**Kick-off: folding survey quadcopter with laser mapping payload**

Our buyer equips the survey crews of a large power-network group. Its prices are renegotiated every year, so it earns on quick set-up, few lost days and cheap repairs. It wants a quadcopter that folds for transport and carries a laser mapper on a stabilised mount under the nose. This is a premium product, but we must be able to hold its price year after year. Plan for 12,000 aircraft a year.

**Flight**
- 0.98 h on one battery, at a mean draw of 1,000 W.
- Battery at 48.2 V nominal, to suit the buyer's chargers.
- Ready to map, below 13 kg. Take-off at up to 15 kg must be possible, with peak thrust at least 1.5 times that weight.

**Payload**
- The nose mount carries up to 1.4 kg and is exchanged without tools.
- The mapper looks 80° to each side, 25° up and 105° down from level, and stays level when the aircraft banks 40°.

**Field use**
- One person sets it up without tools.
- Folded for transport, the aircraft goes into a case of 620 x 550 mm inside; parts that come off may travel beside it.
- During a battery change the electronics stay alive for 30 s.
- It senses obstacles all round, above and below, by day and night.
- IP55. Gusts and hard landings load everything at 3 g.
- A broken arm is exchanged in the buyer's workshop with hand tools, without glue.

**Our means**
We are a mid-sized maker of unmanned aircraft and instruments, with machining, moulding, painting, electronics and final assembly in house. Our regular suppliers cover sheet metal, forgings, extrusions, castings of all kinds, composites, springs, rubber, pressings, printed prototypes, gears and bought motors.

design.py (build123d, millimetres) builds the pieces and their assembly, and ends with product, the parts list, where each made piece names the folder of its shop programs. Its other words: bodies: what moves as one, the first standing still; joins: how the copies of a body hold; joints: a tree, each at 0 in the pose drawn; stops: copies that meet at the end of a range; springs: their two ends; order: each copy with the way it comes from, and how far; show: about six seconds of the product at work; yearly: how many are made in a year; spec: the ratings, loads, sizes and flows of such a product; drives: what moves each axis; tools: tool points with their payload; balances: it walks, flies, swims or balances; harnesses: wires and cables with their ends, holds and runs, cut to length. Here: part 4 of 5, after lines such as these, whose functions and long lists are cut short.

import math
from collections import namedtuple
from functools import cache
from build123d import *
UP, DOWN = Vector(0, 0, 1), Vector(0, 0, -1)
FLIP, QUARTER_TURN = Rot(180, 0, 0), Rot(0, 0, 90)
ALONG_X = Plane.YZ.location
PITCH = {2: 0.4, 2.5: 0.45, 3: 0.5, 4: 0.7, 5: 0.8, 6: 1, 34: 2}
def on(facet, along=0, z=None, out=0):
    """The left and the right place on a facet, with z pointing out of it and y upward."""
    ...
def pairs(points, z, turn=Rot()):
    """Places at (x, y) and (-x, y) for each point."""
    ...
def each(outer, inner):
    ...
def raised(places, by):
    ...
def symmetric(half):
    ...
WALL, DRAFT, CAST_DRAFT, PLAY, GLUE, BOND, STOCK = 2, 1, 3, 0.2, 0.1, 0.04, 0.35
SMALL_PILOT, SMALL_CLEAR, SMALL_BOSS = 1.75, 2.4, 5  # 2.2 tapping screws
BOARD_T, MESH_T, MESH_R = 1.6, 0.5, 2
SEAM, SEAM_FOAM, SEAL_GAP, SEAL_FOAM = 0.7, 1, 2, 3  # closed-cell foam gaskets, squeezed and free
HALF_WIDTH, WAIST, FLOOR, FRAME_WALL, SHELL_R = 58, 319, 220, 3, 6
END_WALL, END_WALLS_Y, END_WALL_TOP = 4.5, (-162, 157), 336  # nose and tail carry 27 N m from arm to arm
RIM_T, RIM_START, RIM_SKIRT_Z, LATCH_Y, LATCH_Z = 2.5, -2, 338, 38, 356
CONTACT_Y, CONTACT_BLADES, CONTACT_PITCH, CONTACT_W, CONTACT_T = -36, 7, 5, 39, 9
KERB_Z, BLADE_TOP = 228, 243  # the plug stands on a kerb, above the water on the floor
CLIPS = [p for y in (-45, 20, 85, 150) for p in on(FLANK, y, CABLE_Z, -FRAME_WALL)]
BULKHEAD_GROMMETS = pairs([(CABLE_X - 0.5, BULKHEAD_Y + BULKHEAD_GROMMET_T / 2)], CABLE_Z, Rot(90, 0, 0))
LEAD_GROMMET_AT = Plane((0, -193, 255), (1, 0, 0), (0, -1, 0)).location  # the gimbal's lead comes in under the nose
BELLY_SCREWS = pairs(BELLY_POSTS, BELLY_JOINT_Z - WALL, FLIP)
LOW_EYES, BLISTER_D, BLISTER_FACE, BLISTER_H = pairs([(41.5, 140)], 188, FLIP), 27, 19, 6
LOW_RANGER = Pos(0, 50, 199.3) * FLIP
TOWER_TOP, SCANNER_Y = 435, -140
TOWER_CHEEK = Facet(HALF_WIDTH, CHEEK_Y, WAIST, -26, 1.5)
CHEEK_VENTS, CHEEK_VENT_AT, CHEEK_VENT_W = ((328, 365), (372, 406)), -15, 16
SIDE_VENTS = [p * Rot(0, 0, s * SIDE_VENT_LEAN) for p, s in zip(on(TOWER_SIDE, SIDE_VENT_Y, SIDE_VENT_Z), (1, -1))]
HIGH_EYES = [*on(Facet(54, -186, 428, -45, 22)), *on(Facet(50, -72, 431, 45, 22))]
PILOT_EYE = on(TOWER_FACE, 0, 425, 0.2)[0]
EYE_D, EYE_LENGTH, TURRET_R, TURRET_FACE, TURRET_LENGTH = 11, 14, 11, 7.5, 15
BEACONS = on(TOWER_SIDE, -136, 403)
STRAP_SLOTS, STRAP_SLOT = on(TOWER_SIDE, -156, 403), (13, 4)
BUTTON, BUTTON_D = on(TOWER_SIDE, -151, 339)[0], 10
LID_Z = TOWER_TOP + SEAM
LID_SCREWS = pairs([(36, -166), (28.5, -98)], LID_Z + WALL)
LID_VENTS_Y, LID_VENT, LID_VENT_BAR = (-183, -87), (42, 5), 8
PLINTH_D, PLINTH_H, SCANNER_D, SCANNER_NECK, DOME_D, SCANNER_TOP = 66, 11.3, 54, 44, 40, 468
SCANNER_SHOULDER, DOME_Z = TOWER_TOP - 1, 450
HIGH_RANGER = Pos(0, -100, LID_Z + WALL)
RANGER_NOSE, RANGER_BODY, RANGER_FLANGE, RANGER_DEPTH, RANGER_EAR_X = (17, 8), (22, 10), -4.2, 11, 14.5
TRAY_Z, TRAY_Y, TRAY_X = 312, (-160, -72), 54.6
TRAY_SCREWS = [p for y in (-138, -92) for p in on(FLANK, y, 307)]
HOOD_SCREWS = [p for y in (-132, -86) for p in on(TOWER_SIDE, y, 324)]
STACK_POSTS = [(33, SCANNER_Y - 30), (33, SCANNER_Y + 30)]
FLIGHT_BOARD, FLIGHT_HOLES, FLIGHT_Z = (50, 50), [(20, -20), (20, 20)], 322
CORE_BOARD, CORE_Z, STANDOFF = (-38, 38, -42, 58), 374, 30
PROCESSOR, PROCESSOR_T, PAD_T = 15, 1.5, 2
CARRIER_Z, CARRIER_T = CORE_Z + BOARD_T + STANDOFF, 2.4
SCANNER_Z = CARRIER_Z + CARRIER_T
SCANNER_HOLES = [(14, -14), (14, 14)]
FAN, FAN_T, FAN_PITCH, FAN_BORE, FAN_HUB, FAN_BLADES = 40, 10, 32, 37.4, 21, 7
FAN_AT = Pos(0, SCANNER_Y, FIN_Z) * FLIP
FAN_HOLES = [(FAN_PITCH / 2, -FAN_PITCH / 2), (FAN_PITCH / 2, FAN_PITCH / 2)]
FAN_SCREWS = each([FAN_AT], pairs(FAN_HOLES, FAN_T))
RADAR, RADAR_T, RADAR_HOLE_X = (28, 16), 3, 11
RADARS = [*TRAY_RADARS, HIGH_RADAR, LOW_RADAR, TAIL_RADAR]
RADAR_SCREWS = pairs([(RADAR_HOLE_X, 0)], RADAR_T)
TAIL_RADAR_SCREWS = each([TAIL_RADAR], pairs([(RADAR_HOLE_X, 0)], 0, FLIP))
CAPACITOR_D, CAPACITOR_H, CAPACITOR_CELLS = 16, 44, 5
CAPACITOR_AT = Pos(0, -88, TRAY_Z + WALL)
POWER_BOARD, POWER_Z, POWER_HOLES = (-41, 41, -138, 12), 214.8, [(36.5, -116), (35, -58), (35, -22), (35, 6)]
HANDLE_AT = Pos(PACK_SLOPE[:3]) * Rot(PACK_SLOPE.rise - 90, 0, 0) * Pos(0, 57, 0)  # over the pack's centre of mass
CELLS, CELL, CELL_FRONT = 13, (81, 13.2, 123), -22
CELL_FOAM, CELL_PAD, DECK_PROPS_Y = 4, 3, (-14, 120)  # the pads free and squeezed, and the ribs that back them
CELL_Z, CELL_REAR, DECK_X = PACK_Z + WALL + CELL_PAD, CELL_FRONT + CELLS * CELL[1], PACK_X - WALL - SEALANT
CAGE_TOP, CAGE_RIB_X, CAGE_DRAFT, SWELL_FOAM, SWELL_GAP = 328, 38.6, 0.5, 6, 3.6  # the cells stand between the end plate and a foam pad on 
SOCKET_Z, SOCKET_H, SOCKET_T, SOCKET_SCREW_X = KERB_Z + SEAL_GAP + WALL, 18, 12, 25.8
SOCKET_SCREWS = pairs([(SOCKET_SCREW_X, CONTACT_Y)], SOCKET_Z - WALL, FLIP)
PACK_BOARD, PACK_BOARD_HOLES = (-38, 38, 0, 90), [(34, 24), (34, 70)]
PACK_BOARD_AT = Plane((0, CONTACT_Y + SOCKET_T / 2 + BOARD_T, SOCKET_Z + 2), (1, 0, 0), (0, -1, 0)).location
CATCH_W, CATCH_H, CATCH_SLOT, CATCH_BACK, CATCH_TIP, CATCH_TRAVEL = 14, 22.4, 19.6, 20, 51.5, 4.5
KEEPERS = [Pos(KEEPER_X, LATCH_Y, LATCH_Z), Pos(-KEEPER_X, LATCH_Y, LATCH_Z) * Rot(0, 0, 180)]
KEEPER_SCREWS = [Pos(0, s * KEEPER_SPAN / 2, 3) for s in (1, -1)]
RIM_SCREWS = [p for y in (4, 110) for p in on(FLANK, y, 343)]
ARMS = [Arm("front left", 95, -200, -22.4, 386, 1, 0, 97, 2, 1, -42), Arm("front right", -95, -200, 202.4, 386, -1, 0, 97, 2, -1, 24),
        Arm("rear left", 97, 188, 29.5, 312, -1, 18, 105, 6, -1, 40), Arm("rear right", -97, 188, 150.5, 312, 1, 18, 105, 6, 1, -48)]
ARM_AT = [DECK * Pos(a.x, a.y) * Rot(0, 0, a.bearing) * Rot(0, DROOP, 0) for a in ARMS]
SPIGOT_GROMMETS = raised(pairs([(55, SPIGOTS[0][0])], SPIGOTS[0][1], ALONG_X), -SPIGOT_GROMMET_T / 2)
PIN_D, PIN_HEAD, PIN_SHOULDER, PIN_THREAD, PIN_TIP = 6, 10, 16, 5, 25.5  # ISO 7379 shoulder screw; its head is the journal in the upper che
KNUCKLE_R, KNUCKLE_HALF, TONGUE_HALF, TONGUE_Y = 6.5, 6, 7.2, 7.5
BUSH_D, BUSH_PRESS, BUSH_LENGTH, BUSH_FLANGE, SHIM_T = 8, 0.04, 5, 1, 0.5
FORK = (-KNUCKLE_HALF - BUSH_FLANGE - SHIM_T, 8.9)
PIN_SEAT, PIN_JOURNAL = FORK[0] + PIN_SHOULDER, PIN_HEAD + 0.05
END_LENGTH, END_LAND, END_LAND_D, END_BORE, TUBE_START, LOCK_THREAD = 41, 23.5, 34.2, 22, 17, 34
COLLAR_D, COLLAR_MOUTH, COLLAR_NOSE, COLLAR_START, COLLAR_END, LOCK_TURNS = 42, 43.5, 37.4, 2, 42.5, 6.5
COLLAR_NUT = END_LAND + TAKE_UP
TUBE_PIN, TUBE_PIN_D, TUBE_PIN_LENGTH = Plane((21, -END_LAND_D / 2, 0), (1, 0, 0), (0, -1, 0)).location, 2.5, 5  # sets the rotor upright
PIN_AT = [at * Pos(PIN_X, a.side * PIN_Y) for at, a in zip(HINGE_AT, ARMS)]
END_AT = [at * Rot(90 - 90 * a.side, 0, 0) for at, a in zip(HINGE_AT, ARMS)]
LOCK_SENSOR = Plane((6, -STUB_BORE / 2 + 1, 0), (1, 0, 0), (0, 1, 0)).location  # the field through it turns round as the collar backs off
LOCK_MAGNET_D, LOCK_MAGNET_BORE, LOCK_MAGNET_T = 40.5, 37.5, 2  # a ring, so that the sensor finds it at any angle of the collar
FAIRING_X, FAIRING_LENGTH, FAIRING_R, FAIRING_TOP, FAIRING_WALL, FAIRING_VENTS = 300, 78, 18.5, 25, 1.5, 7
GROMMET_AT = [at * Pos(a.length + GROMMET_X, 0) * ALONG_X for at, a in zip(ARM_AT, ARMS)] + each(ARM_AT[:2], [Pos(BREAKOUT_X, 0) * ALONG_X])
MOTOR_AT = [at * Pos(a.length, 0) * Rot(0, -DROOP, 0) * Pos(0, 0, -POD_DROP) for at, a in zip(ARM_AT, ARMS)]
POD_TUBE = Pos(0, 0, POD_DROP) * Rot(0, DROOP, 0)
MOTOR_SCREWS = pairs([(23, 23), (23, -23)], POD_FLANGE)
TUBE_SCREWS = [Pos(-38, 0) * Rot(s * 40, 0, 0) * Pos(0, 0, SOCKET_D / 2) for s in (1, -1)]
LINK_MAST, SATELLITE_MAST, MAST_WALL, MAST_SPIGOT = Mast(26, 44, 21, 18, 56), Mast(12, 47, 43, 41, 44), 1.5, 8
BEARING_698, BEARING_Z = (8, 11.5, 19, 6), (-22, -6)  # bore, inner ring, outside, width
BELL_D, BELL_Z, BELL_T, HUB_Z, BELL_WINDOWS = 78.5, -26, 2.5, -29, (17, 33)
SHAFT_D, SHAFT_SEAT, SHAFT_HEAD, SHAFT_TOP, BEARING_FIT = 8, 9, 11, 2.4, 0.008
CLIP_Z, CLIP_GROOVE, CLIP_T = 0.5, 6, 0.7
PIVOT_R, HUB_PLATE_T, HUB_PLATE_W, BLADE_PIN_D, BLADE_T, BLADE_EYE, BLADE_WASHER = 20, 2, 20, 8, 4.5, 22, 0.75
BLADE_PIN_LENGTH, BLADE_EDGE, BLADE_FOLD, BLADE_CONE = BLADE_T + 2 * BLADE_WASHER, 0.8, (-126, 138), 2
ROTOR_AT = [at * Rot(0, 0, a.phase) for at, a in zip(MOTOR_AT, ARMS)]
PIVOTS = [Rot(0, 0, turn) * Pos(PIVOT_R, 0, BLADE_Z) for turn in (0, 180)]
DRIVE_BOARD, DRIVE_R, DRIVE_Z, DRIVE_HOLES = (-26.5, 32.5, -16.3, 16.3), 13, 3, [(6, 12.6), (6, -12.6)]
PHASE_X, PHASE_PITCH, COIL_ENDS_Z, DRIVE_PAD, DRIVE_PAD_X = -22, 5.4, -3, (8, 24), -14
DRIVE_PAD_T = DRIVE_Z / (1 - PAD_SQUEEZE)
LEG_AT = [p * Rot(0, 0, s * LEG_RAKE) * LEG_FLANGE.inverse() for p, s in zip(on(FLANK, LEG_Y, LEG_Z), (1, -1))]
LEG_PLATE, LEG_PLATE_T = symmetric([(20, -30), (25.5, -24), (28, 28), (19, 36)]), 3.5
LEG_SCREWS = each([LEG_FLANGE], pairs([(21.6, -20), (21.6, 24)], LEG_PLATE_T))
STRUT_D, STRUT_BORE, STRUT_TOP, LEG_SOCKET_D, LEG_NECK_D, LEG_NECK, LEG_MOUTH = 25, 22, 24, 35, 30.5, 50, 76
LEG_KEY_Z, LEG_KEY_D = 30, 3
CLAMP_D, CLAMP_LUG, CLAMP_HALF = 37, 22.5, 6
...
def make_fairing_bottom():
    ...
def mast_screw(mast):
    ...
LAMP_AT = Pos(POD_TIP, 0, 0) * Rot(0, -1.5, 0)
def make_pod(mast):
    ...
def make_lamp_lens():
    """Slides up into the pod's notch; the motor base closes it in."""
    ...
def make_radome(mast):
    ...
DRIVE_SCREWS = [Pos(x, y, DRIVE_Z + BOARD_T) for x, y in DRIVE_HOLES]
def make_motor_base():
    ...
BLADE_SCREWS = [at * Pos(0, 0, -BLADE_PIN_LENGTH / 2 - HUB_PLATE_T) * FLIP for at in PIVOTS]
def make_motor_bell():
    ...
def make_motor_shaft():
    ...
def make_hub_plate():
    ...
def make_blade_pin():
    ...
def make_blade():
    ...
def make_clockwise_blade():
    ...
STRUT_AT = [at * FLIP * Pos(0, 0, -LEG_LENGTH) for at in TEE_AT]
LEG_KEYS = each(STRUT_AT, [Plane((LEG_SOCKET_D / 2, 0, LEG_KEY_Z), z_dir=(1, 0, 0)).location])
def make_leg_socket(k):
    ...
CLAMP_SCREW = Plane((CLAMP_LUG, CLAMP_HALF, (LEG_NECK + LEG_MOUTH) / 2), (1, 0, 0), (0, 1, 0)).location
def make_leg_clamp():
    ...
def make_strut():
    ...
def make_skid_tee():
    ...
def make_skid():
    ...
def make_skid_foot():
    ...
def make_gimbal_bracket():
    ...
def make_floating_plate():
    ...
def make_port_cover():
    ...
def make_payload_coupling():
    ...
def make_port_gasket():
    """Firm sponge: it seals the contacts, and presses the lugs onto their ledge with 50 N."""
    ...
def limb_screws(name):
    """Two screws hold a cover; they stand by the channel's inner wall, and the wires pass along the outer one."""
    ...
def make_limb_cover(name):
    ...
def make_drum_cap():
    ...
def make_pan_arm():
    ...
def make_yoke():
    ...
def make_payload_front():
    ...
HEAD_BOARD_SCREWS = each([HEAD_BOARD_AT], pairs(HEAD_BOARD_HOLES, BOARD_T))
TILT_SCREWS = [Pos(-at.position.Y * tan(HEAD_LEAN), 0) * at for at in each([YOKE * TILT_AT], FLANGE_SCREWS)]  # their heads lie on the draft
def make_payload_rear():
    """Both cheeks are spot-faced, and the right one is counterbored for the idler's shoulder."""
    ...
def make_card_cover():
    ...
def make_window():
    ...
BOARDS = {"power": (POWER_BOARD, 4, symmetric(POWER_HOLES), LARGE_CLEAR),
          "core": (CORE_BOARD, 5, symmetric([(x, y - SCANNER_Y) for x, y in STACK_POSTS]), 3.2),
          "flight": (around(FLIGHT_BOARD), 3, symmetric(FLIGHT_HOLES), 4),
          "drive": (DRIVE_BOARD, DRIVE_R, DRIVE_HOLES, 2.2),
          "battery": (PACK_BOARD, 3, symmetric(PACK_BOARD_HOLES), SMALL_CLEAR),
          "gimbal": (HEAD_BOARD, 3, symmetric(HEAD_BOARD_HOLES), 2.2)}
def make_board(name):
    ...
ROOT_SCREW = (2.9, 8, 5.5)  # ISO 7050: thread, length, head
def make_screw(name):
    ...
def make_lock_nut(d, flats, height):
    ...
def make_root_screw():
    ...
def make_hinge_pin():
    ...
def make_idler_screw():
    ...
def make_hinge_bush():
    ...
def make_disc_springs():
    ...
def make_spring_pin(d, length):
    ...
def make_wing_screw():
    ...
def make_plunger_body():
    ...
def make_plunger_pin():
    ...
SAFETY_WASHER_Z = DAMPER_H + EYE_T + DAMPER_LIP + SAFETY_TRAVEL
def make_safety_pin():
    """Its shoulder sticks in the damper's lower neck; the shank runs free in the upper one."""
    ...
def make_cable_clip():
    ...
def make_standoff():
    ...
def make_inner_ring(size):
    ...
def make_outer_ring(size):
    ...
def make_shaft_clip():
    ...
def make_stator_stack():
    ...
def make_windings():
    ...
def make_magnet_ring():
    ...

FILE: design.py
def make_servo_case():
    r, seat, back = SERVO_D / 2, SERVO_BEARING[0] / 2, SERVO_LENGTH - 1
    boss = back - SERVO_BEARING[1]
    with BuildPart() as case:
        add(turned([(seat, 0), (r, 0), (r, SERVO_LENGTH), (5, SERVO_LENGTH), (5, back), (seat, back), (seat, boss), (seat + 1, boss), (seat + 1, back),
                    (r - 1, back), (r - 1, SERVO_PLATE), (seat, SERVO_PLATE)]))
        cut(*posts(CASE_SCREWS, JOINT_THREAD, 0, -CUP_FLOOR - SERVO_PLATE))
    return case.part


def make_servo_stator():
    with BuildPart() as stator:
        add(ring(SERVO_D - 2, SERVO_ROTOR_D + 0.6, *SERVO_STACK))
        with PolarLocations(SERVO_ROTOR_D / 2 + 1, 18):
            Box(5, 1.2, 40, mode=Mode.SUBTRACT)
    return stator.part


def make_servo_encoder():
    return piece(ring(SERVO_D - 2, SERVO_BEARING[0] + 2.4, 14, 15))


def make_servo_bearing():
    return piece(ring(SERVO_BEARING[0], SERVO_FLANGE + 0.06, 0, SERVO_BEARING[1]))


def make_servo_rotor():
    pilot, boss = -SERVO_STUB - SERVO_PILOT[1], SERVO_LENGTH - 1 - SERVO_BEARING[1]
    with BuildPart() as rotor:
        add([ring(SERVO_FLANGE, SERVO_BORE, -SERVO_STUB, SERVO_LENGTH - 1.4), ring(SERVO_PILOT[0] - 0.02, SERVO_BORE, pilot, 0)])
        add([ring(SERVO_FLANGE + 2, SERVO_BORE, SERVO_BEARING[1] + 0.05, boss - 0.05), ring(SERVO_ROTOR_D, SERVO_BORE, *SERVO_STACK)])
        cut(*posts(FLANGE_SCREWS, JOINT_THREAD, 0, -9))
    return rotor.part


def damper(neck, waist, height, plates):
    r, lip, (low, high) = neck / 2, neck / 2 + 1.6, plates
    outer = [(lip, -low - DAMPER_LIP), (lip, -low), (r, -low), (r, 0), (lip, 0), (lip, 0.12 * height), (waist / 2, 0.33 * height, waist / 6), (waist / 2, 0.67 * height, waist / 6),
             (lip, 0.88 * height), (lip, height), (r, height), (r, height + high), (lip, height + high), (lip, height + high + DAMPER_LIP)]
    return piece(turned([(r / 2, -low - DAMPER_LIP), *outer, (r / 2, height + high + DAMPER_LIP)]))


def make_gimbal_damper():
    return damper(DAMPER_NECK, 15, DAMPER_H, (EYE_T, EYE_T))


def make_board_damper():
    return damper(4, 8, FLIGHT_Z - TRAY_Z - WALL, (WALL, BOARD_T))


@cache
def make_camera():
    r = EYE_D / 2
    return piece(turned([(0, -EYE_LENGTH), (r, -EYE_LENGTH), (r, 0), (r + 0.8, 0), (r + 0.8, 0.8), (r - 1, 0.8), (2, 2.4, 6), (0, 2.4)]))


def make_beacon():
    r = BUTTON_D / 2
    return piece(turned([(0, -7), (r, -7), (r, 0), (r + 1, 0), (r + 0.5, 4.5, 4), (0, 4.5)]))


def make_button():
    r = BUTTON_D / 2
    return piece(turned([(0, -3), (r, -3), (r, 0), (r + 1.5, 0), (r + 1, 1.2), (r - 0.5, 1.2), (r - 0.5, 1.8), (0, 1.8)]))


def make_radar():
    with BuildPart() as radar:
        add([prism(centred(*RADAR), 0, RADAR_T, r=2), prism(centred(15, 14), RADAR_T, RADAR_T + 1)])
        cut(*posts(RADAR_SCREWS, SMALL_CLEAR, 1, -5))
    return radar.part


def make_ranger():
    with BuildPart() as ranger:
        add([prism(centred(*RANGER_NOSE), 0, -5, r=3.9), prism(centred(*RANGER_BODY), RANGER_FLANGE, -RANGER_DEPTH, r=1)])
        add(prism(GASKETS["ranger"].outer, RANGER_FLANGE, RANGER_FLANGE - 1, r=1))
        add(prism(centred(2 * RANGER_EAR_X + 6, 6), -RANGER_DEPTH, WALL - RANGER_DEPTH, r=2.5))
        cut(*posts(pairs([(RANGER_EAR_X, 0)], 0), SMALL_CLEAR, 0, -20))
    return ranger.part


def make_scanner_body():
    with BuildPart() as scanner:
        add([post(SCANNER_D, SCANNER_Z, SCANNER_SHOULDER), post(SCANNER_NECK, SCANNER_Z, DOME_Z), post(20, CARRIER_Z, SCANNER_Z)])
        cut(*posts(pairs(SCANNER_HOLES, SCANNER_Z), 3, 0, 6))
    return scanner.part


def make_scanner_dome():
    rise = SCANNER_TOP - DOME_Z
    radius = ((DOME_D / 2) ** 2 + rise ** 2) / (2 * rise)
    with BuildPart() as dome:
        with Locations((0, 0, SCANNER_TOP - radius)):
            Sphere(radius)
            Sphere(radius - 1.5, mode=Mode.SUBTRACT)
        split(bisect_by=Plane.XY.offset(DOME_Z))
    return dome.part


def make_scanner_mirror():
    with BuildPart() as prism_:
        add(post(20, DOME_Z + 0.1, DOME_Z + 13))
        split(bisect_by=plane(0, 0, DOME_Z + 9, -90, 55), keep=Keep.BOTTOM)
    return prism_.part


def make_fan_frame():
    with BuildPart() as frame:
        add(prism(centred(FAN, FAN), 0, FAN_T, r=3.4))
        cut(post(FAN_BORE, -1, FAN_T + 1), *posts(pairs(FAN_HOLES, 0), 3.5, -1, FAN_T + 1))
        add([post(FAN_HUB, 0, 2), *[prism(rect(0, FAN_BORE / 2 + 0.5, -1.9, 1.9), 0, 2, at=Rot(0, 0, 90 + 120 * k)) for k in range(3)]])
    return frame.part


def make_fan_rotor():
    with BuildPart() as rotor:
        add(post(FAN_HUB, 2.1, FAN_T - 0.5))
        add([prism(rect(8.5, FAN_BORE / 2 - 1.2, -4.5, 4.5), -0.4, 0.4, at=Rot(0, 0, 360 * k / FAN_BLADES) * Pos(0, 0, 6) * Rot(35, 0, 0)) for k in range(FAN_BLADES)])
    return rotor.part


def make_capacitors():
    return piece(prism(centred(CAPACITOR_CELLS * CAPACITOR_D, CAPACITOR_D), 0, CAPACITOR_H, r=CAPACITOR_D / 2 - 0.1))


def blade_places(z):
    return [Pos((k - (CONTACT_BLADES - 1) / 2) * CONTACT_PITCH, 0, z) for k in range(CONTACT_BLADES)]


def make_contact_plug():
    with BuildPart() as plug:
        add([prism(centred(CONTACT_W, CONTACT_T), POWER_Z + BOARD_T, KERB_Z), *[prism(centred(1, 6), KERB_Z, BLADE_TOP, at=at) for at in blade_places(0)]])
    return plug.part


def make_contact_socket():
    """Its nose is located in the case's window; each slot has a funnel, and is longer than its blade."""
    with BuildPart() as socket:
        add([prism(centred(CONTACT_W, SOCKET_T), SOCKET_Z, SOCKET_Z + SOCKET_H), prism(centred(CONTACT_W, CONTACT_T), SOCKET_Z, SOCKET_Z - WALL, r=1),
             prism(centred(2 * SOCKET_SCREW_X + 6, 8), SOCKET_Z, SOCKET_Z + 6, r=3)])
        cut(*[prism(centred(1.04, 7), SOCKET_Z - WALL, BLADE_TOP + 1, at=at) for at in blade_places(0)])
        cut(*[prism(centred(2.6, 8.2), 0, 1.4, 25, at=at) for at in blade_places(SOCKET_Z - WALL)], *posts(pairs([(SOCKET_SCREW_X, 0)], SOCKET_Z), 2.5, 0, 6))
    return socket.part


def make_cells():
    with BuildPart() as cells:
        add([prism(centred(CELL[0], CELL[1], 0, (k + 0.5) * CELL[1]), 0, CELL[2], r=3) for k in range(CELLS)])
    return cells.part


def make_link_aerial():
    return piece(prism(centred(12, 1.2), 0, 43) + post(12, 0, 1.5))


def make_satellite_aerial():
    return piece(post(32, 0, 2) + ring(26, 24, 2, 32))


def make_low_band_aerial():
    return piece(prism(centred(40, 17), 0, 1.2, r=2))


def make_port_contacts():
    with BuildPart() as contacts:
        add([prism(centred(24, 12), COUPLING_Z1, COVER_TOP - WALL, r=2), post(COUPLING_D, COUPLING_Z1 + SEAL_GAP, COUPLING_Z1 + SEAL_GAP + WALL)])
    return contacts.part


def make_port_pads():
    return piece(post(PORT_PADS_D, COUPLING_Z1 - BOARD_T, COUPLING_Z1))


def optics_plate(bounds, holes, dowels):
    """One dowel places it by a round hole; the other clocks it by a slot that points at that hole."""
    (x0, y0), (x1, y1) = dowels
    with BuildPart() as plate:
        with BuildSketch():
            add(outline(bounds, 2.5))
            with Locations(*holes):
                Circle(OPTICS_CLEAR / 2, mode=Mode.SUBTRACT)
            with Locations((x0, y0)):
                Circle(DOWEL_BORE / 2, mode=Mode.SUBTRACT)
            with Locations((x1, y1)):
                SlotOverall(DOWEL_SLOT, DOWEL_BORE, math.degrees(math.atan2(y1 - y0, x1 - x0)), mode=Mode.SUBTRACT)
        extrude(amount=OPTICS_PLATE, dir=DOWN)
    return plate.part


def make_laser_engine():
    """z runs forward from the face of its mounting plate."""
    with BuildPart() as engine:
        add(optics_plate(centred(94.6, 47), ENGINE_HOLES, ENGINE_DOWELS))
        add(prism(centred(*ENGINE), 8, -18, r=6))
        add(prism(centred(40, 50, -15.5, -10), -16, -72, r=4))  # its scanner lies to the right, against the tilt motor's weight
        cut(post(50, 8, 4))
    return engine.part


def make_mapping_camera():
    rim = HEAD_FACE + 4.5 - OPTICS_SEAT
    with BuildPart() as camera:
        add([optics_plate(rect(-19, 12.5, -12.5, 19), CAMERA_HOLES, CAMERA_DOWELS), post(LENS_D, 0, rim), prism(centred(*CAMERA[:2]), -1, -CAMERA[2], r=3)])
        cut(post(LENS_D - 4, rim + 1, rim - 1.5, 30))
    return camera.part


def block(w, h, t):
    return piece(prism(centred(w, h), 0, t))


SCREWS = {"Belly screw": "TAPPING 2.9x9.5", "Power board screw": "TAPPING 2.9x8", "Handle screw": "TAPPING 2.9x9.5",
          "Shell screw": "TAPPING 2.2x9.5", "Lid screw": "TAPPING 2.2x6.5", "Sensor screw": "TAPPING 2.2x6.5", "Radar screw": "TAPPING 2.2x8", "Keeper screw": "TAPPING 2.2x9.5",
          "Battery board screw": "TAPPING 2.2x6.5", "Limb screw": "ISO4762 M2x5", "Leg screw": "ISO7380 M4x12", "Bracket screw": "ISO7380 M3x14",
          "Stack screw": "ISO4762 M3x8", "Scanner screw": "ISO4762 M3x6", "Fan screw": "ISO7380 M3x16", "Motor screw": "ISO7380 M3x8",
          "Tube screw": "ISO7380 M2.5x4", "Radome screw": "ISO4762 M2x4", "Board screw": "ISO4762 M2x5", "Blade screw": "ISO7380 M4x16",
          "Socket screw": "ISO7380 M2.5x6", "Cover screw": "ISO4762 M2.5x8", "Payload screw": "ISO4762 M2.5x10",
          "Gimbal motor screw": "ISO10642 M2.5x6", "Flange screw": "ISO7380 M2.5x8", "Optics screw": "ISO4762 M2.5x8"}


# ================================================================ assembly
def copies(part, places):
    return [place * part for place in places]


FAIRING_AT = each(ARM_AT[:2], [Pos(FAIRING_X, 0)])
MASTS = [LINK_MAST, LINK_MAST, SATELLITE_MAST, SATELLITE_MAST]
AERIAL_AT = [at * Pos(m.x, 0, m.z + MAST_SPIGOT) for at, m in zip(MOTOR_AT, MASTS)]
CATCH_AT = [Pos(0, LATCH_Y, LATCH_Z) * Rot(0, 0, turn) for turn in (0, 180)]
CELL_MIDDLE = CELL_FRONT + CELLS * CELL[1] / 2
STACK = Pos(0, SCANNER_Y, 0)
IDLER = GIMBAL * IDLER_AT
IDLER_SEAT = IDLER_SHOULDER - SERVO_STUB - IDLER_SINK
CAP_AT = [*each(SERVO_AT[:2], [Pos(0, 0, HUB_MOUTH) * FLIP]), *raised([*SERVO_AT[1:], IDLER], CUP_MOUTH)]
LIMB_SCREWS = each([GIMBAL], limb_screws("neck")) + each([GIMBAL * YOKE], limb_screws("left") + limb_screws("right"))
PROCESSORS_AT = [STACK * Pos(0, 0, CORE_Z), GIMBAL * HEAD_BOARD_AT]

if __name__ == "__main__":
    assembly = Compound(children=[
        make_centre_frame(),  # Centre frame-1
        make_bay_rim(),  # Bay rim-1
        *copies(make_latch_keeper(), KEEPERS),  # Latch keeper
        *copies(make_screw("Keeper screw"), each(KEEPERS, KEEPER_SCREWS)),  # Keeper screw
        make_belly_cover(),  # Belly cover-1
        *copies(make_screw("Belly screw"), BELLY_SCREWS),  # Belly screw
        make_tower_hood(),  # Tower hood-1
        *copies(make_camera_turret(), HIGH_EYES[:2]),  # Camera turret
        make_tower_lid(),  # Tower lid-1
        Pos(0, 0, FLOOR - SEAM_FOAM) * make_gasket("belly"),  # Belly gasket-1
        Pos(0, 0, WAIST) * make_gasket("hood"),  # Hood gasket-1
        Pos(0, 0, TOWER_TOP) * make_gasket("lid"),  # Lid gasket-1
        Pos(0, SCANNER_Y, SCANNER_SHOULDER) * make_scanner_gasket(),  # Scanner gasket-1
        *copies(make_gasket("ranger"), raised([HIGH_RANGER, LOW_RANGER], RANGER_FLANGE)),  # Ranger gasket
        *copies(make_screw("Shell screw"), TRAY_SCREWS + HOOD_SCREWS + RIM_SCREWS),  # Shell screw
        *copies(make_screw("Lid screw"), LID_SCREWS),  # Lid screw
        *copies(make_mesh(CHEEK_MESH), on(TOWER_CHEEK, CHEEK_VENT_AT, (CHEEK_VENTS[0][0] + CHEEK_VENTS[1][1]) / 2, -WALL - MESH_T)),  # Inlet mesh
        *copies(make_mesh(SIDE_MESH), raised(SIDE_VENTS, -WALL - MESH_T)),  # Outlet mesh
        *copies(make_mesh(SLOT_MESH), raised(STRAP_SLOTS, -WALL - MESH_T)),  # Slot mesh
        *copies(make_mesh(LID_MESH), [Pos(0, y, LID_Z - MESH_T) for y in LID_VENTS_Y]),  # Lid mesh
        *copies(make_camera(), HIGH_EYES + LOW_EYES),  # Fisheye camera
        PILOT_EYE * make_camera(),  # Pilot camera-1
        *copies(make_beacon(), BEACONS),  # Beacon
        BUTTON * make_button(),  # Power button-1
        *copies(make_radar(), RADARS),  # Radar
        *copies(make_ranger(), [HIGH_RANGER, LOW_RANGER]),  # Range sensor
        *copies(make_screw("Radar screw"), each(RADARS[:-1], RADAR_SCREWS) + TAIL_RADAR_SCREWS),  # Radar screw
        *copies(make_screw("Sensor screw"), HIGH_RANGER_SCREWS + LOW_RANGER_SCREWS),  # Sensor screw
        STACK * make_scanner_body(),  # Scanner body-1
        STACK * make_scanner_dome(),  # Scanner dome-1
        STACK * make_scanner_mirror(),  # Scanner mirror-1
        *copies(make_screw("Scanner screw"), SCANNER_SCREWS),  # Scanner screw
        make_sensor_carrier(),  # Sensor carrier-1
        make_avionics_tray(),  # Avionics tray-1
        make_heat_sink(),  # Heat sink-1
        *copies(make_standoff(), pairs(STACK_POSTS, CORE_Z + BOARD_T)),  # Standoff
        *copies(make_screw("Stack screw"), pairs(STACK_POSTS, TRAY_Z, FLIP) + pairs(STACK_POSTS, SCANNER_Z)),  # Stack screw
        FAN_AT * make_fan_frame(),  # Fan frame-1
        FAN_AT * make_fan_rotor(),  # Fan rotor-1
        *copies(make_screw("Fan screw"), FAN_SCREWS),  # Fan screw
        Pos(0, SCANNER_Y, CORE_Z) * make_board("core"),  # Core board-1
        *copies(block(PROCESSOR, PROCESSOR, PROCESSOR_T), raised(PROCESSORS_AT, -PROCESSOR_T)),  # Processor
        *copies(block(PROCESSOR, PROCESSOR, PAD_T), raised(PROCESSORS_AT, -PROCESSOR_T - PAD_T)),  # Processor pad
        Pos(0, SCANNER_Y, FLIGHT_Z) * make_board("flight"),  # Flight board-1
        *copies(make_board_damper(), each([STACK], pairs(FLIGHT_HOLES, TRAY_Z + WALL))),  # Board damper
        CAPACITOR_AT * make_capacitors(),  # Hold-up capacitors-1
        Pos(0, 0, POWER_Z) * make_board("power"),  # Power board-1
        *copies(make_screw("Power board screw"), pairs(POWER_HOLES, POWER_Z, FLIP)),  # Power board screw
        Pos(0, CONTACT_Y) * make_contact_plug(),  # Contact plug-1
        Pos(0, CONTACT_Y) * make_contact_seal(),  # Contact seal-1
        Pos(0, CONTACT_Y, KERB_Z) * make_gasket("contact"),  # Contact gasket-1
        LEAD_GROMMET_AT * make_lead_grommet(),  # Lead grommet-1
        *copies(make_bulkhead_grommet(), BULKHEAD_GROMMETS),  # Bulkhead grommet
        *copies(make_spigot_grommet(), SPIGOT_GROMMETS),  # Spigot grommet

        make_battery_case(),  # Battery case-1
        make_battery_lid(),  # Battery lid-1
        HANDLE_AT * make_battery_handle(),  # Battery handle-1
        *copies(make_screw("Handle screw"), HANDLE_SCREWS),  # Handle screw
        make_cell_deck(),  # Cell deck-1
        *copies(make_battery_catch(), CATCH_AT),  # Battery catch
        *copies(make_catch_spring(), each(CATCH_AT, [Pos(1, 0, CATCH_H / 2) * ALONG_X])),  # Catch spring
        Pos(0, CELL_FRONT, CELL_Z) * make_cells(),  # Cell block-1
        *copies(make_cell_pad(), [Pos(0, CELL_MIDDLE, z) for z in (CELL_Z - CELL_PAD, LATCH_Z - WALL - CELL_FOAM)]),  # Cell pad
        Pos(0, CELL_REAR + SWELL_FOAM, (CELL_Z + CAGE_TOP) / 2) * FORWARD * make_swell_pad(),  # Swell pad-1

        PACK_BOARD_AT * make_cell_end_plate(),  # Cell end plate-1
        PACK_BOARD_AT * make_board("battery"),  # Battery board-1
        *copies(make_screw("Battery board screw"), each([PACK_BOARD_AT], pairs(PACK_BOARD_HOLES, BOARD_T))),  # Battery board screw
        Pos(0, CONTACT_Y) * make_contact_socket(),  # Contact socket-1
        *copies(make_screw("Socket screw"), SOCKET_SCREWS),  # Socket screw

        ARM_AT[0] * make_hinge_root(ARMS[0]),  # Front left root-1
        ARM_AT[1] * make_hinge_root(ARMS[1]),  # Front right root-1
        ARM_AT[2] * make_hinge_root(ARMS[2]),  # Rear left root-1
        ARM_AT[3] * make_hinge_root(ARMS[3]),  # Rear right root-1
        *copies(make_root_screw(), [at * head for at, arm in zip(ARM_AT, ARMS) for head in root_heads(arm)]),  # Root screw
        *copies(make_hinge_pin(), raised(PIN_AT, PIN_SEAT)),  # Hinge pin
        *copies(make_hinge_bush(), each(PIN_AT, [Pos(0, 0, KNUCKLE_HALF), FLIP * Pos(0, 0, KNUCKLE_HALF)])),  # Hinge bush
        *copies(make_disc_springs(), PIN_AT),  # Hinge disc springs
        *copies(piece(ring(2 * PIN_D, PIN_D + 0.05, 0, SHIM_T)), raised(PIN_AT, FORK[0])),  # Hinge shim
        *copies(make_arm_end(), END_AT),  # Arm end
        *copies(make_lock_collar(), END_AT),  # Lock collar
        *copies(make_lock_ring(), raised(each(END_AT, [ALONG_X]), COLLAR_END)),  # Lock ring
        *copies(piece(ring(LOCK_MAGNET_D, LOCK_MAGNET_BORE, 0, LOCK_MAGNET_T)), raised(each(END_AT, [ALONG_X]), COLLAR_START)),  # Lock magnet
        *copies(block(8, 5, 2), each(END_AT, [LOCK_SENSOR])),  # Lock sensor
        *copies(make_arm_tube(ARMS[0]), ARM_AT[:2]),  # Front arm tube
        *copies(make_arm_tube(ARMS[2]), ARM_AT[2:]),  # Rear arm tube
        *copies(make_spring_pin(TUBE_PIN_D, TUBE_PIN_LENGTH), raised(each(END_AT, [TUBE_PIN]), -PLAY)),  # Tube pin
        *copies(make_tube_grommet(), GROMMET_AT),  # Tube grommet
        *copies(make_cable_clip(), CLIPS),  # Cable clip
        *copies(make_fairing_top(), FAIRING_AT),  # Fairing top
        *copies(make_fairing_bottom(), FAIRING_AT),  # Fairing bottom
        *copies(make_low_band_aerial(), raised(FAIRING_AT, FAIRING_TOP - FAIRING_WALL - 1.2)),  # Low-band aerial
        *copies(make_pod(LINK_MAST), MOTOR_AT[:2]),  # Front pod
        *copies(make_pod(SATELLITE_MAST), MOTOR_AT[2:]),  # Rear pod
        *copies(make_screw("Tube screw"), each(each(MOTOR_AT, [POD_TUBE]), TUBE_SCREWS)),  # Tube screw
        *copies(make_radome(LINK_MAST), MOTOR_AT[:2]),  # Link radome
        *copies(make_radome(SATELLITE_MAST), MOTOR_AT[2:]),  # Satellite radome
        *copies(make_screw("Radome screw"), [at * mast_screw(m) for at, m in zip(MOTOR_AT, MASTS)]),  # Radome screw
        *copies(make_link_aerial(), AERIAL_AT[:2]),  # Link aerial
        *copies(make_satellite_aerial(), AERIAL_AT[2:]),  # Satellite aerial
        *copies(make_lamp_lens(), each(MOTOR_AT[:2], [LAMP_AT])),  # Front lamp lens
        *copies(make_lamp_lens(), each(MOTOR_AT[2:], [LAMP_AT])),  # Rear lamp lens

        *copies(make_motor_base(), MOTOR_AT),  # Motor base
        *copies(make_screw("Motor screw"), each(MOTOR_AT, MOTOR_SCREWS)),  # Motor screw
        *copies(make_board("drive"), raised(MOTOR_AT, DRIVE_Z)),  # Drive board
        *copies(block(*DRIVE_PAD, DRIVE_PAD_T), each(MOTOR_AT, [Pos(DRIVE_PAD_X, 0, DRIVE_Z - DRIVE_PAD_T)])),  # Drive pad
        *copies(make_screw("Board screw"), each(MOTOR_AT, DRIVE_SCREWS) + each([GIMBAL], HEAD_BOARD_SCREWS)),  # Board screw
        *copies(make_stator_stack(), MOTOR_AT),  # Stator stack
        *copies(make_windings(), MOTOR_AT),  # Windings
        *copies(make_magnet_ring(), ROTOR_AT),  # Magnet ring
        *copies(make_outer_ring(BEARING_698), each(MOTOR_AT, [Pos(0, 0, z) for z in BEARING_Z])),  # Motor bearing outer
        *copies(make_inner_ring(BEARING_698), each(MOTOR_AT, [Pos(0, 0, z) for z in BEARING_Z])),  # Motor bearing inner
        *copies(make_motor_bell(), ROTOR_AT),  # Motor bell
        *copies(make_motor_shaft(), ROTOR_AT),  # Motor shaft
        *copies(piece(ring(11.4, SHAFT_D + 0.1, BEARING_Z[1] + BEARING_698[3], CLIP_Z)), ROTOR_AT),  # Wave washer
        *copies(make_shaft_clip(), raised(ROTOR_AT, CLIP_Z)),  # Shaft clip
        *copies(make_hub_plate(), each(ROTOR_AT, [Pos(0, 0, HUB_Z - HUB_PLATE_T - k * (HUB_PLATE_T + BLADE_PIN_LENGTH)) for k in (0, 1)])),  # Hub plate
        *copies(make_blade_pin(), raised(each(ROTOR_AT, PIVOTS), -BLADE_PIN_LENGTH / 2)),  # Blade pin
        *copies(piece(ring(18, BLADE_PIN_D, BLADE_T / 2, BLADE_PIN_LENGTH / 2)), each(ROTOR_AT, PIVOTS)),  # Blade washer
        *copies(piece(ring(15, BLADE_PIN_D + 0.1, -BLADE_PIN_LENGTH / 2, -BLADE_T / 2)), each(ROTOR_AT, PIVOTS)),  # Blade spring washer
        *copies(make_blade(), each([at for at, a in zip(ROTOR_AT, ARMS) if a.spin > 0], PIVOTS)),  # Anticlockwise blade
        *copies(make_clockwise_blade(), each([at for at, a in zip(ROTOR_AT, ARMS) if a.spin < 0], PIVOTS)),  # Clockwise blade
        *copies(make_screw("Blade screw"), each(ROTOR_AT, BLADE_SCREWS)),  # Blade screw

        LEG_AT[0] * make_leg_socket(0),  # Left leg socket-1
        LEG_AT[1] * make_leg_socket(1),  # Right leg socket-1
        *copies(make_screw("Leg screw"), each(LEG_AT, LEG_SCREWS)),  # Leg screw
        *copies(make_lock_nut(4, 7, 5), each(each(LEG_AT, LEG_SCREWS), [FLIP * Pos(0, 0, LEG_PLATE_T + FRAME_WALL)])),  # Leg nut
        *copies(make_spring_pin(LEG_KEY_D, LEG_SOCKET_D - 3), raised(LEG_KEYS, -1.5)),  # Leg key
        *copies(make_leg_clamp(), LEG_AT),  # Leg clamp
        *copies(make_wing_screw(), each(LEG_AT, [CLAMP_SCREW])),  # Wing screw
        *copies(make_strut(), STRUT_AT),  # Strut
        *copies(make_skid_tee(), TEE_AT),  # Skid tee
        *copies(make_spring_pin(LEG_KEY_D, TEE_PIN_LENGTH), raised(each(TEE_AT, [TEE_PIN]), -1)),  # Tee pin
        *copies(make_skid(), each(TEE_AT, [ALONG_X])),  # Skid
        *copies(make_skid_foot(), each(TEE_AT, [ALONG_X * end * Pos(0, 0, SKID_LENGTH / 2) for end in (Rot(), FLIP)])),  # Skid foot

        MOUNT * make_gimbal_bracket(),  # Gimbal bracket-1
        *copies(make_screw("Bracket screw"), BRACKET_SCREWS),  # Bracket screw
        *copies(make_lock_nut(3, 5.5, 4), each(BRACKET_SCREWS, [FLIP * Pos(0, 0, 4 + END_WALL)])),  # Bracket nut
        *copies(make_gimbal_damper(), each([MOUNT], DAMPER_AT)),  # Gimbal damper
        *copies(make_safety_pin(), each([MOUNT], DAMPER_AT)),  # Safety pin
        *copies(piece(ring(SAFETY_HEAD, SAFETY_PIN_D - 0.06, 0, 0.8)), each([MOUNT], raised(DAMPER_AT, SAFETY_WASHER_Z))),  # Safety washer
        MOUNT * make_floating_plate(),  # Floating plate-1
        MOUNT * make_port_cover(),  # Port cover-1
        *copies(make_screw("Cover screw"), each([MOUNT], COVER_SCREWS)),  # Cover screw
        MOUNT * PLUNGER * make_plunger_body(),  # Bayonet plunger body-1
        MOUNT * PLUNGER * make_plunger_pin(),  # Bayonet plunger pin-1
        MOUNT * Pos(0, 0, COUPLING_Z1 + SEAL_GAP - SEAL_FOAM) * make_port_gasket(),  # Port gasket-1
        MOUNT * make_port_contacts(),  # Port contacts-1
        MOUNT * make_port_pads(),  # Port pads-1
        MOUNT * make_payload_coupling(),  # Payload coupling-1
        *copies(make_servo_case(), SERVO_AT),  # Gimbal motor case
        *copies(make_servo_stator(), SERVO_AT),  # Gimbal motor stator
        *copies(make_servo_encoder(), SERVO_AT),  # Gimbal motor encoder
        *copies(make_servo_bearing(), each(SERVO_AT, [Pos(), Pos(0, 0, SERVO_LENGTH - 1 - SERVO_BEARING[1])])),  # Gimbal motor bearing
        *copies(make_servo_rotor(), SERVO_AT),  # Gimbal motor rotor
        *copies(make_screw("Gimbal motor screw"), each(SERVO_AT, CASE_SCREWS)),  # Gimbal motor screw
        *copies(make_screw("Flange screw"), each(SERVO_AT[:2], FLANGE_SCREWS) + each([GIMBAL], TILT_SCREWS)),  # Flange screw
        *copies(make_spring_pin(STOP_PIN_D, STOP_PIN_LENGTH), raised([at * pin for at, pin in zip(SERVO_AT, STOP_PINS.values())], SERVO_STUB - 0.5)),  # Stop pin
        GIMBAL * make_pan_arm(),  # Pan arm-1
        GIMBAL * make_limb_cover("neck"),  # Pan arm cover-1
        GIMBAL * YOKE * make_yoke(),  # Yoke-1
        GIMBAL * YOKE * make_limb_cover("left"),  # Left yoke cover-1
        GIMBAL * YOKE * make_limb_cover("right"),  # Right yoke cover-1
        *copies(make_screw("Limb screw"), LIMB_SCREWS),  # Limb screw
        *copies(make_drum_cap(), CAP_AT),  # Drum cap
        IDLER * Pos(0, 0, IDLER_Z) * make_outer_ring(BEARING_688),  # Idler bearing outer-1
        IDLER * Pos(0, 0, IDLER_Z) * make_inner_ring(BEARING_688),  # Idler bearing inner-1
        IDLER * piece(ring(BEARING_688[1] - 0.2, BEARING_688[0] + 0.1, IDLER_Z + BEARING_688[3], IDLER_SEAT)),  # Idler wave washer-1
        IDLER * Pos(0, 0, IDLER_SEAT) * make_idler_screw(),  # Idler screw-1
        IDLER * Pos(0, 0, HUB_FLOOR - 0.02) * FLIP * make_lock_nut(IDLER_THREAD, 10, 7),  # Idler nut-1
        GIMBAL * make_payload_front(),  # Payload front-1
        GIMBAL * make_payload_rear(),  # Payload rear-1
        GIMBAL * CARD_AT * make_card_cover(),  # Card cover-1
        *copies(make_screw("Payload screw"), each([GIMBAL], HEAD_SCREWS)),  # Payload screw
        GIMBAL * FORWARD * Pos(0, WINDOW_Z, WINDOW_SEAT) * make_window(),  # Window-1
        GIMBAL * ENGINE_AT * make_laser_engine(),  # Laser engine-1
        GIMBAL * CAMERA_AT * make_mapping_camera(),  # Mapping camera-1
        *copies(make_screw("Optics screw"), each([GIMBAL], OPTICS_SCREWS)),  # Optics screw
        *copies(piece(post(DOWEL_D, 0, DOWEL_LENGTH)), each([GIMBAL], raised(OPTICS_DOWELS, -DOWEL_LENGTH - 0.5))),  # Optics dowel
        GIMBAL * HEAD_BOARD_AT * make_board("gimbal"),  # Gimbal board-1
    ])


# ================================================================ product
GREY, DARK, BLACK = "#47494e plastic", "#2c2d30 plastic", "#17181a plastic"
GREY_PAINT, DARK_PAINT, BLACK_PAINT = "#47494e paint", "#333437 paint", "#1b1c1e paint"
NYLON, BLEND, DIE_CAST = "PA6-GF30", "PC-ABS", "aluminium A380"
MADE = {
    (NYLON, GREY): ["Centre frame", "Bay rim", "Latch keeper", "Lock collar"],
    (NYLON, DARK): ["Avionics tray", "Battery handle", "Anticlockwise blade", "Clockwise blade", "Skid tee"],
    (BLEND, GREY): ["Belly cover", "Tower hood", "Camera turret", "Tower lid"],
    (BLEND, DARK): ["Fairing top", "Fairing bottom", "Link radome", "Satellite radome", "Port cover", "Pan arm cover", "Left yoke cover", "Right yoke cover"],
    ("TPU", DARK): ["Drum cap"],
    ("PC-ABS V0", GREY): ["Battery case", "Battery lid", "Cell deck", "Cell end plate"],
    ("acetal (POM)", GREY): ["Battery catch"],
    (DIE_CAST, GREY_PAINT): ["Front left root", "Front right root", "Rear left root", "Rear right root", "Left leg socket", "Right leg socket", "Leg clamp", "Gimbal bracket"],
    (DIE_CAST, DARK_PAINT): ["Front pod", "Rear pod", "Motor base", "Floating plate", "Payload coupling", "Pan arm", "Yoke", "Payload front", "Payload rear", "Arm end"],
    (DIE_CAST, BLACK_PAINT): ["Motor bell"],
    (DIE_CAST, "aluminium"): ["Heat sink", "Sensor carrier"],
    ("aluminium 6061-T6", "black anodised"): ["Hub plate"],
    ("stainless steel 303", "stainless steel"): ["Motor shaft", "Blade pin"],
    ("stainless steel 304", "stainless steel"): ["Catch spring"],
    ("rubber EPDM", "black rubber"): ["Skid foot", "Tube grommet", "Lead grommet", "Bulkhead grommet", "Spigot grommet", "Contact seal", "Card cover"],
    ("rubber EPDM", "#47494e rubber"): ["Lock ring"],
    ("fabric", "black fabric"): ["Inlet mesh", "Outlet mesh", "Slot mesh"],
    ("foam", "black foam"): ["Cell pad", "Swell pad", "Scanner gasket", "Port gasket", *[f"{name.capitalize()} gasket" for name in GASKETS]],
}
ROTOR_MOTOR = "frameless brushless outrunner motor 6810, 100 KV, 54 V, 14 A, 1 kW peak"
GIMBAL_MOTOR = "hollow-shaft brushless gimbal servo motor 42 x 18 with output flange, magnetic encoder and CAN drive, 12 V, 0.09 N m"
SCANNER = "rotating laser scanner 360 x 58 degrees with its motor, 12 V 6 W"
COOLING_FAN = "axial fan 40 x 40 x 10 with brushless motor, 12 V 1 W, 11 m3/h"
INDEX_PLUNGER = "miniature index plunger M6, pin 3, travel 3, spring 3 to 8 N"
CARBON = "roll-wrapped carbon fibre tube, ground, lacquered, cut and drilled to order,"


def bought(name, material, finish, grams, **more):
    return {"bought": name, "material": material, "finish": finish, "grams": grams, **more}


def thread(male, d, start, end):
    return {"male": male, "d": d, "pitch": PITCH[d], "from": list(start), "to": list(end)}


def tapped(screws, z0, z1):
    """A gimbal motor's own threads."""
    return [thread(False, JOINT_THREAD, *[(round(at.position.X, 3), round(at.position.Y, 3), z) for z in (z0, z1)]) for at in screws]


pieces = {name: {"folder": name.lower().replace(" ", "_"), "material": material, "finish": finish} for (material, finish), names in MADE.items() for name in names}
pieces["Arm end"]["threads"] = [thread(True, LOCK_THREAD, (END_LAND, 0, 0), (END_LENGTH, 0, 0))]
pieces["Lock collar"]["threads"] = [thread(False, LOCK_THREAD, (COLLAR_NUT, 0, 0), (COLLAR_END, 0, 0))]
NUTTED = ("Leg screw", "Bracket screw")  # the aircraft shakes: these run into lock nuts, and every other machine screw has a patch
pieces |= {name: {"bought": size + " with locking patch" * (size.startswith("ISO") and name not in NUTTED), "finish": "blackened steel"} for name, size in SCREWS.items()}
pieces |= {
    "Front lamp lens": {"folder": "lamp_lens", "material": "PC", "finish": "#ff6a6a plastic"},
    "Rear lamp lens": {"folder": "lamp_lens", "material": "PC", "finish": "#4d5a52 plastic"},
    **{f"{name.capitalize()} board": {"folder": f"{name}_board", "material": "FR4", "finish": "green"} for name in BOARDS},
    "Fisheye camera": bought("sealed colour fisheye camera module 11 x 14, serial video, 5 V 0.5 W", "glass and plastic", "#08090c glass", 5),
    "Pilot camera": bought("sealed pilot camera module 11 x 14, serial video, 5 V 0.5 W", "glass and plastic", "#08090c glass", 5),
    "Beacon": bought("white LED strobe beacon 10 mm, 5 V 1 W", "PC", "#f2f0dc plastic", 3),
    "Power button": bought("sealed push button 10 mm, 50 mA", "PC", DARK, 2),
    "Radar": bought("60 GHz radar module 28 x 16, CAN, 5 V 1 W", "FR4", "#2a5a3a plastic", 8),
    "Range sensor": bought("infrared laser depth sensor module, CAN, 5 V 0.5 W", "glass and plastic", "#3a1418 plastic", 6),
    "Scanner body": bought(SCANNER, "aluminium", GREY_PAINT, 170, threads=[thread(False, 3, (x, y, SCANNER_Z), (x, y, SCANNER_Z + 6)) for x, y in symmetric(SCANNER_HOLES)]),
    "Scanner dome": bought(SCANNER, "coated PC", "#1f6fe0 plastic", 5),
    "Scanner mirror": bought(SCANNER, "glass", "chrome", 8),
    "Standoff": bought("hexagon standoff M3 x 30, male and female", "aluminium", "aluminium", 2,
                       threads=[thread(True, 3, (0, 0, 0), (0, 0, -6)), thread(False, 3, (0, 0, STANDOFF), (0, 0, STANDOFF - 7))]),
    "Fan frame": bought(COOLING_FAN, "pbt, glass-filled", BLACK, 10),
    "Fan rotor": bought(COOLING_FAN, "pbt, glass-filled", DARK, 7),
    "Processor": bought("vision processor with its DRAM and core supplies in the package, BGA 15 x 15, 3.3 V, 6 W at most", "silicon and epoxy", BLACK, 1),
    "Processor pad": bought("soft thermal pad 15 x 15 x 2", "silicone", "#8fa6c8 rubber", 1.2),
    "Drive pad": bought("soft thermal pad 8 x 24 x 4", "silicone", "#8fa6c8 rubber", 2.1),
    "Board damper": bought("silicone damper ball 8 x 8 for 4 mm holes", "silicone", "#3b78c4 rubber", 0.4),
    "Gimbal damper": bought("silicone gimbal damper 15 x 22 for 9 mm holes", "silicone", "#77787a rubber", 3.5),
    "Hold-up capacitors": bought("balanced supercapacitor module 15 V 8 F with leads", "aluminium", "#23408e plastic", 62),
    "Contact plug": bought("seven-blade battery plug, 60 V 100 A", "plated copper in PA", "gold", 18),
    "Contact socket": bought("seven-blade battery socket with threaded ears, 60 V 100 A", "plated copper in PA", BLACK, 22,
                             threads=[thread(False, 2.5, (s * SOCKET_SCREW_X, 0, SOCKET_Z), (s * SOCKET_SCREW_X, 0, SOCKET_Z + 6)) for s in (1, -1)]),
    "Cell block": bought("block of 13 lithium-ion pouch cells, 48.2 V 20.25 Ah 977 Wh, with thermistor", "lithium-ion cells", "aluminium", 4200),
    "Root screw": bought("countersunk tapping screw ST2.9 x 8, blunt, ISO 7050 F", "stainless steel", "blackened steel", 0.4,
                         threads=[{"male": True, "d": ROOT_SCREW[0], "pitch": -1.1, "from": [0, 0, -1.5], "to": [0, 0, -ROOT_SCREW[1]]}]),
    "Hinge pin": bought("shoulder screw 6 x 16, M5 with locking patch, head and shoulder ground, length of shoulder within 0.03", "stainless steel", "blackened steel", 7,
                        threads=[thread(True, PIN_THREAD, (0, 0, -PIN_SHOULDER), (0, 0, -PIN_TIP))]),
    "Hinge bush": bought("flanged bronze plain bush 6 x 8 x 6, flange 13 x 1", "bronze", "bronze", 1.9),
    "Hinge disc springs": bought("nested pair of disc springs DIN 2093 A, 12.5 x 6.2 x 0.7, 1.7 free, 1200 N at 1.5", "stainless spring steel", "steel", 1),
    "Hinge shim": bought("shim ring 6 x 12 x 0.5, DIN 988", "stainless steel", "steel", 0.3),
    "Tube pin": bought("slotted spring pin 2.5 x 5, ISO 8752, 2.8 free", "stainless steel", "stainless steel", 0.1),
    "Tee pin": bought("slotted spring pin 3 x 28, ISO 8752, 3.3 free", "stainless steel", "blackened steel", 0.9),
    "Cable clip": bought("adhesive cable clip for 6 mm", "PA6", BLACK, 0.3),
    "Lock magnet": bought("bonded neodymium ring magnet 40.5 x 37.5 x 2, axial", "neodymium in epoxy", BLACK, 2),
    "Lock sensor": bought("potted linear Hall sensor 8 x 5 x 2 with three leads, 60 mV/mT, 3.3 V 6 mA", "epoxy", BLACK, 0.5),
    "Front arm tube": bought(f"{CARBON} 28 x 25 x 359", "carbon fibre epoxy", "#3c3d41 plastic", 70),
    "Rear arm tube": bought(f"{CARBON} 28 x 25 x 285", "carbon fibre epoxy", "#3c3d41 plastic", 56),
    "Strut": bought(f"{CARBON} 25 x 22 x 251", "carbon fibre epoxy", "#3c3d41 plastic", 42),
    "Skid": bought(f"{CARBON} 20 x 17 x 330", "carbon fibre epoxy", "#3c3d41 plastic", 45),
    "Low-band aerial": bought("flat 900 MHz aerial 40 x 17", "FR4", "copper", 2),
    "Link aerial": bought("2.4 and 5.8 GHz dipole aerial 12 x 43", "FR4", "copper", 2),
    "Satellite aerial": bought("helical RTK satellite aerial 32 x 32", "FR4", "copper", 14),
    "Stator stack": bought(ROTOR_MOTOR, "laminated silicon steel", "steel", 105),
    "Windings": bought(ROTOR_MOTOR, "varnished copper", "copper", 52),
    "Magnet ring": bought(ROTOR_MOTOR, "steel ring with neodymium magnets", "nickel", 58),
    "Motor bearing outer": {"bought": "BEARING 698"},
    "Motor bearing inner": {"bought": "BEARING 698"},
    "Idler bearing outer": {"bought": "BEARING 688"},
    "Idler bearing inner": {"bought": "BEARING 688"},
    "Wave washer": bought("wave spring washer 8.1 x 11.4, 0.9 free", "spring steel", "steel", 0.1),
    "Shaft clip": {"bought": "DIN6799 6", "flexible": True},
    "Blade washer": bought("friction washer 8 x 18 x 0.75", "PTFE", "white plastic", 0.3),
    "Blade spring washer": bought("wave spring washer 8.1 x 15, 1.4 free, 30 N at 0.75", "stainless spring steel", "steel", 0.3),
    "Leg nut": {"bought": "ISO10511 M4"},
    "Bracket nut": {"bought": "ISO10511 M3"},
    "Leg key": bought("slotted spring pin 3 x 32, ISO 8752, 3.3 free", "stainless steel", "stainless steel", 1),
    "Wing screw": bought("wing screw M4 x 12", "stainless steel", "blackened steel", 5, threads=[thread(True, 4, (0, 0, 0), (0, 0, -2 * CLAMP_HALF))]),
    "Bayonet plunger body": bought(INDEX_PLUNGER, "stainless steel", "blackened steel", 2, threads=[thread(True, PLUNGER_THREAD, (0, 0, 0), (0, 0, -PLUNGER_LENGTH))]),
    "Bayonet plunger pin": bought(INDEX_PLUNGER, "stainless steel", "blackened steel", 1.5),
    "Safety pin": bought("headed anti-drop pin 3 x 29 for gimbal dampers", "stainless steel", "blackened steel", 2.6),
    "Safety washer": bought("push-on retaining washer 3 x 11", "stainless spring steel", "blackened steel", 0.3),
    "Stop pin": bought("slotted spring pin 2.5 x 8, ISO 8752, 2.8 free", "stainless steel", "stainless steel", 0.2),
    "Optics dowel": {"bought": f"ISO2338 {DOWEL_D}x{DOWEL_LENGTH}"},
    "Idler screw": bought("shoulder screw 8 x 10, M6, ISO 7379, shoulder ground", "stainless steel", "stainless steel", 11,
                          threads=[thread(True, IDLER_THREAD, (0, 0, -IDLER_SHOULDER), (0, 0, -IDLER_TIP))]),
    "Idler nut": {"bought": "ISO7040 M6"},
    "Idler wave washer": bought("wave spring washer 8.1 x 10.4, 0.9 free", "spring steel", "steel", 0.1),
    "Lid mesh": bought("self-adhesive waterproof vent membrane 46 x 9, IP67", "ePTFE on polyester fabric", "black fabric", 0.1),
    "Port contacts": bought("spring contact block on a 47 mm plate, 4 ways, 5 A", "brass", BLACK, 9),
    "Port pads": bought("gold-plated contact disc 44 mm, 4 ways, 5 A", "brass", "gold", 4),
    "Gimbal motor case": bought(GIMBAL_MOTOR, "aluminium", "black anodised", 17, threads=tapped(CASE_SCREWS, 0, SERVO_PLATE)),
    "Gimbal motor stator": bought(GIMBAL_MOTOR, "copper on silicon steel", "copper", 29),
    "Gimbal motor encoder": bought(GIMBAL_MOTOR, "FR4", "green", 2),
    "Gimbal motor bearing": bought(GIMBAL_MOTOR, "bearing steel", "steel", 5),
    "Gimbal motor rotor": bought(GIMBAL_MOTOR, "aluminium hub with a steel ring and neodymium magnets", "nickel", 30, threads=tapped(FLANGE_SCREWS, -SERVO_STUB, 2)),
    "Window": bought("coated infrared window glass 90 x 67 x 1.5", "glass", "#1c1216 plastic", 22),
    "Laser engine": bought("905 nm scanning laser ranging engine, 12 V 15 W", "aluminium and glass", "black anodised", 230),
    "Mapping camera": bought("20 MP mapping camera module, 5 V 2 W", "glass and aluminium", "#0b0d14 plastic", 45),
}


def named(name, *numbers):
    return [f"{name}-{k}" for k in numbers]


def one(*names, k=1):
    return [f"{name}-{k}" for name in names]


def share(name, k, count):
    """The copies that belong to the k-th of several like units."""
    return named(name, *range((k - 1) * count + 1, k * count + 1))


def xyz(vector):
    return [round(v, 5) + 0.0 for v in Vector(vector)]


def point(at, *local):
    return xyz((at * Pos(*local)).position)


def way(at, local=(0, 0, 1)):
    return xyz((at * Pos(local)).position - at.position)


def put(names, side=UP, travel=40, **more):
    return {"put": [names] if isinstance(names, str) else names, "from": xyz(side), "travel": travel, **more}


def fit(name, places, first=1, travel=20):
    """Copies that each come in along the z of their place."""
    steps = {}
    for k, at in enumerate(places, first):
        steps.setdefault(tuple(way(at)), []).append(f"{name}-{k}")
    return [put(names, side, travel) for side, names in steps.items()]


def unit(name, base, steps, side=UP, travel=60, **more):
    """A sub-assembly that is built aside on its base and then goes in."""
    return [{"group": name, "steps": [{"put": [base] if isinstance(base, str) else base}, *steps]}, put(f"@{name}", side, travel, **more)]


def hinge(name, parent, at, limits=None, **more):
    return {"name": name, "type": "hinge", "on": parent, "moves": name, "at": point(at), "axis": way(at), **({"range": limits} if limits else {}), **more}


def joined(kind, host, names):
    return [[name, host, kind] for name in names]

def servo_fixed(k):
    return one("Gimbal motor case", "Gimbal motor stator", "Gimbal motor encoder", k=k) + share("Gimbal motor bearing", k, 2)


def servo(k):
    return servo_fixed(k) + one("Gimbal motor rotor", k=k)


def motor_in_cup(k):
    return [put(servo(k), way(SERVO_AT[k - 1])), put(share("Gimbal motor screw", k, 4), way(SERVO_AT[k - 1], DOWN), 15)]


LEFT, RIGHT, FORE, AFT = Vector(1, 0, 0), Vector(-1, 0, 0), Vector(0, -1, 0), Vector(0, 1, 0)

# ---------------------------------------------------------------- fuselage, battery and gimbal
bodies = {
    "airframe": one("Centre frame"),
    "fan": one("Fan rotor"),
    "scanner": one("Scanner mirror"),
    "battery": one("Battery case", "Battery lid", "Battery handle", "Cell deck", "Cell block", "Cell end plate", "Battery board", "Contact socket", "Swell pad")
    + share("Socket screw", 1, 2) + share("Handle screw", 1, 2) + share("Cell pad", 1, 2) + share("Catch spring", 1, 2) + share("Battery board screw", 1, 4),
    "left catch": named("Battery catch", 1),
    "right catch": named("Battery catch", 2),
    "release": one("Bayonet plunger pin"),
    "pan": one("Gimbal motor rotor", "Pan arm", "Pan arm cover", "Stop pin") + share("Flange screw", 1, 4) + named("Limb screw", 1, 2) + named("Drum cap", 1, 3)
    + servo_fixed(2) + share("Gimbal motor screw", 2, 4),
    "roll": one("Gimbal motor rotor", "Stop pin", k=2) + one("Yoke", "Left yoke cover", "Right yoke cover", "Idler bearing outer") + share("Flange screw", 2, 4)
    + named("Limb screw", 3, 4, 5, 6) + named("Drum cap", 2, 4, 5) + servo_fixed(3) + share("Gimbal motor screw", 3, 4),
    "tilt": one("Gimbal motor rotor", "Stop pin", k=3) + share("Flange screw", 3, 4) + share("Payload screw", 1, 4) + share("Board screw", 3, 4) + one("Processor", "Processor pad", k=2)
    + one("Card cover", "Idler bearing inner", "Idler wave washer", "Idler screw", "Idler nut", "Payload front", "Payload rear", "Window", "Laser engine", "Mapping camera", "Gimbal board")
    + share("Optics screw", 1, 6) + share("Optics dowel", 1, 4),
}
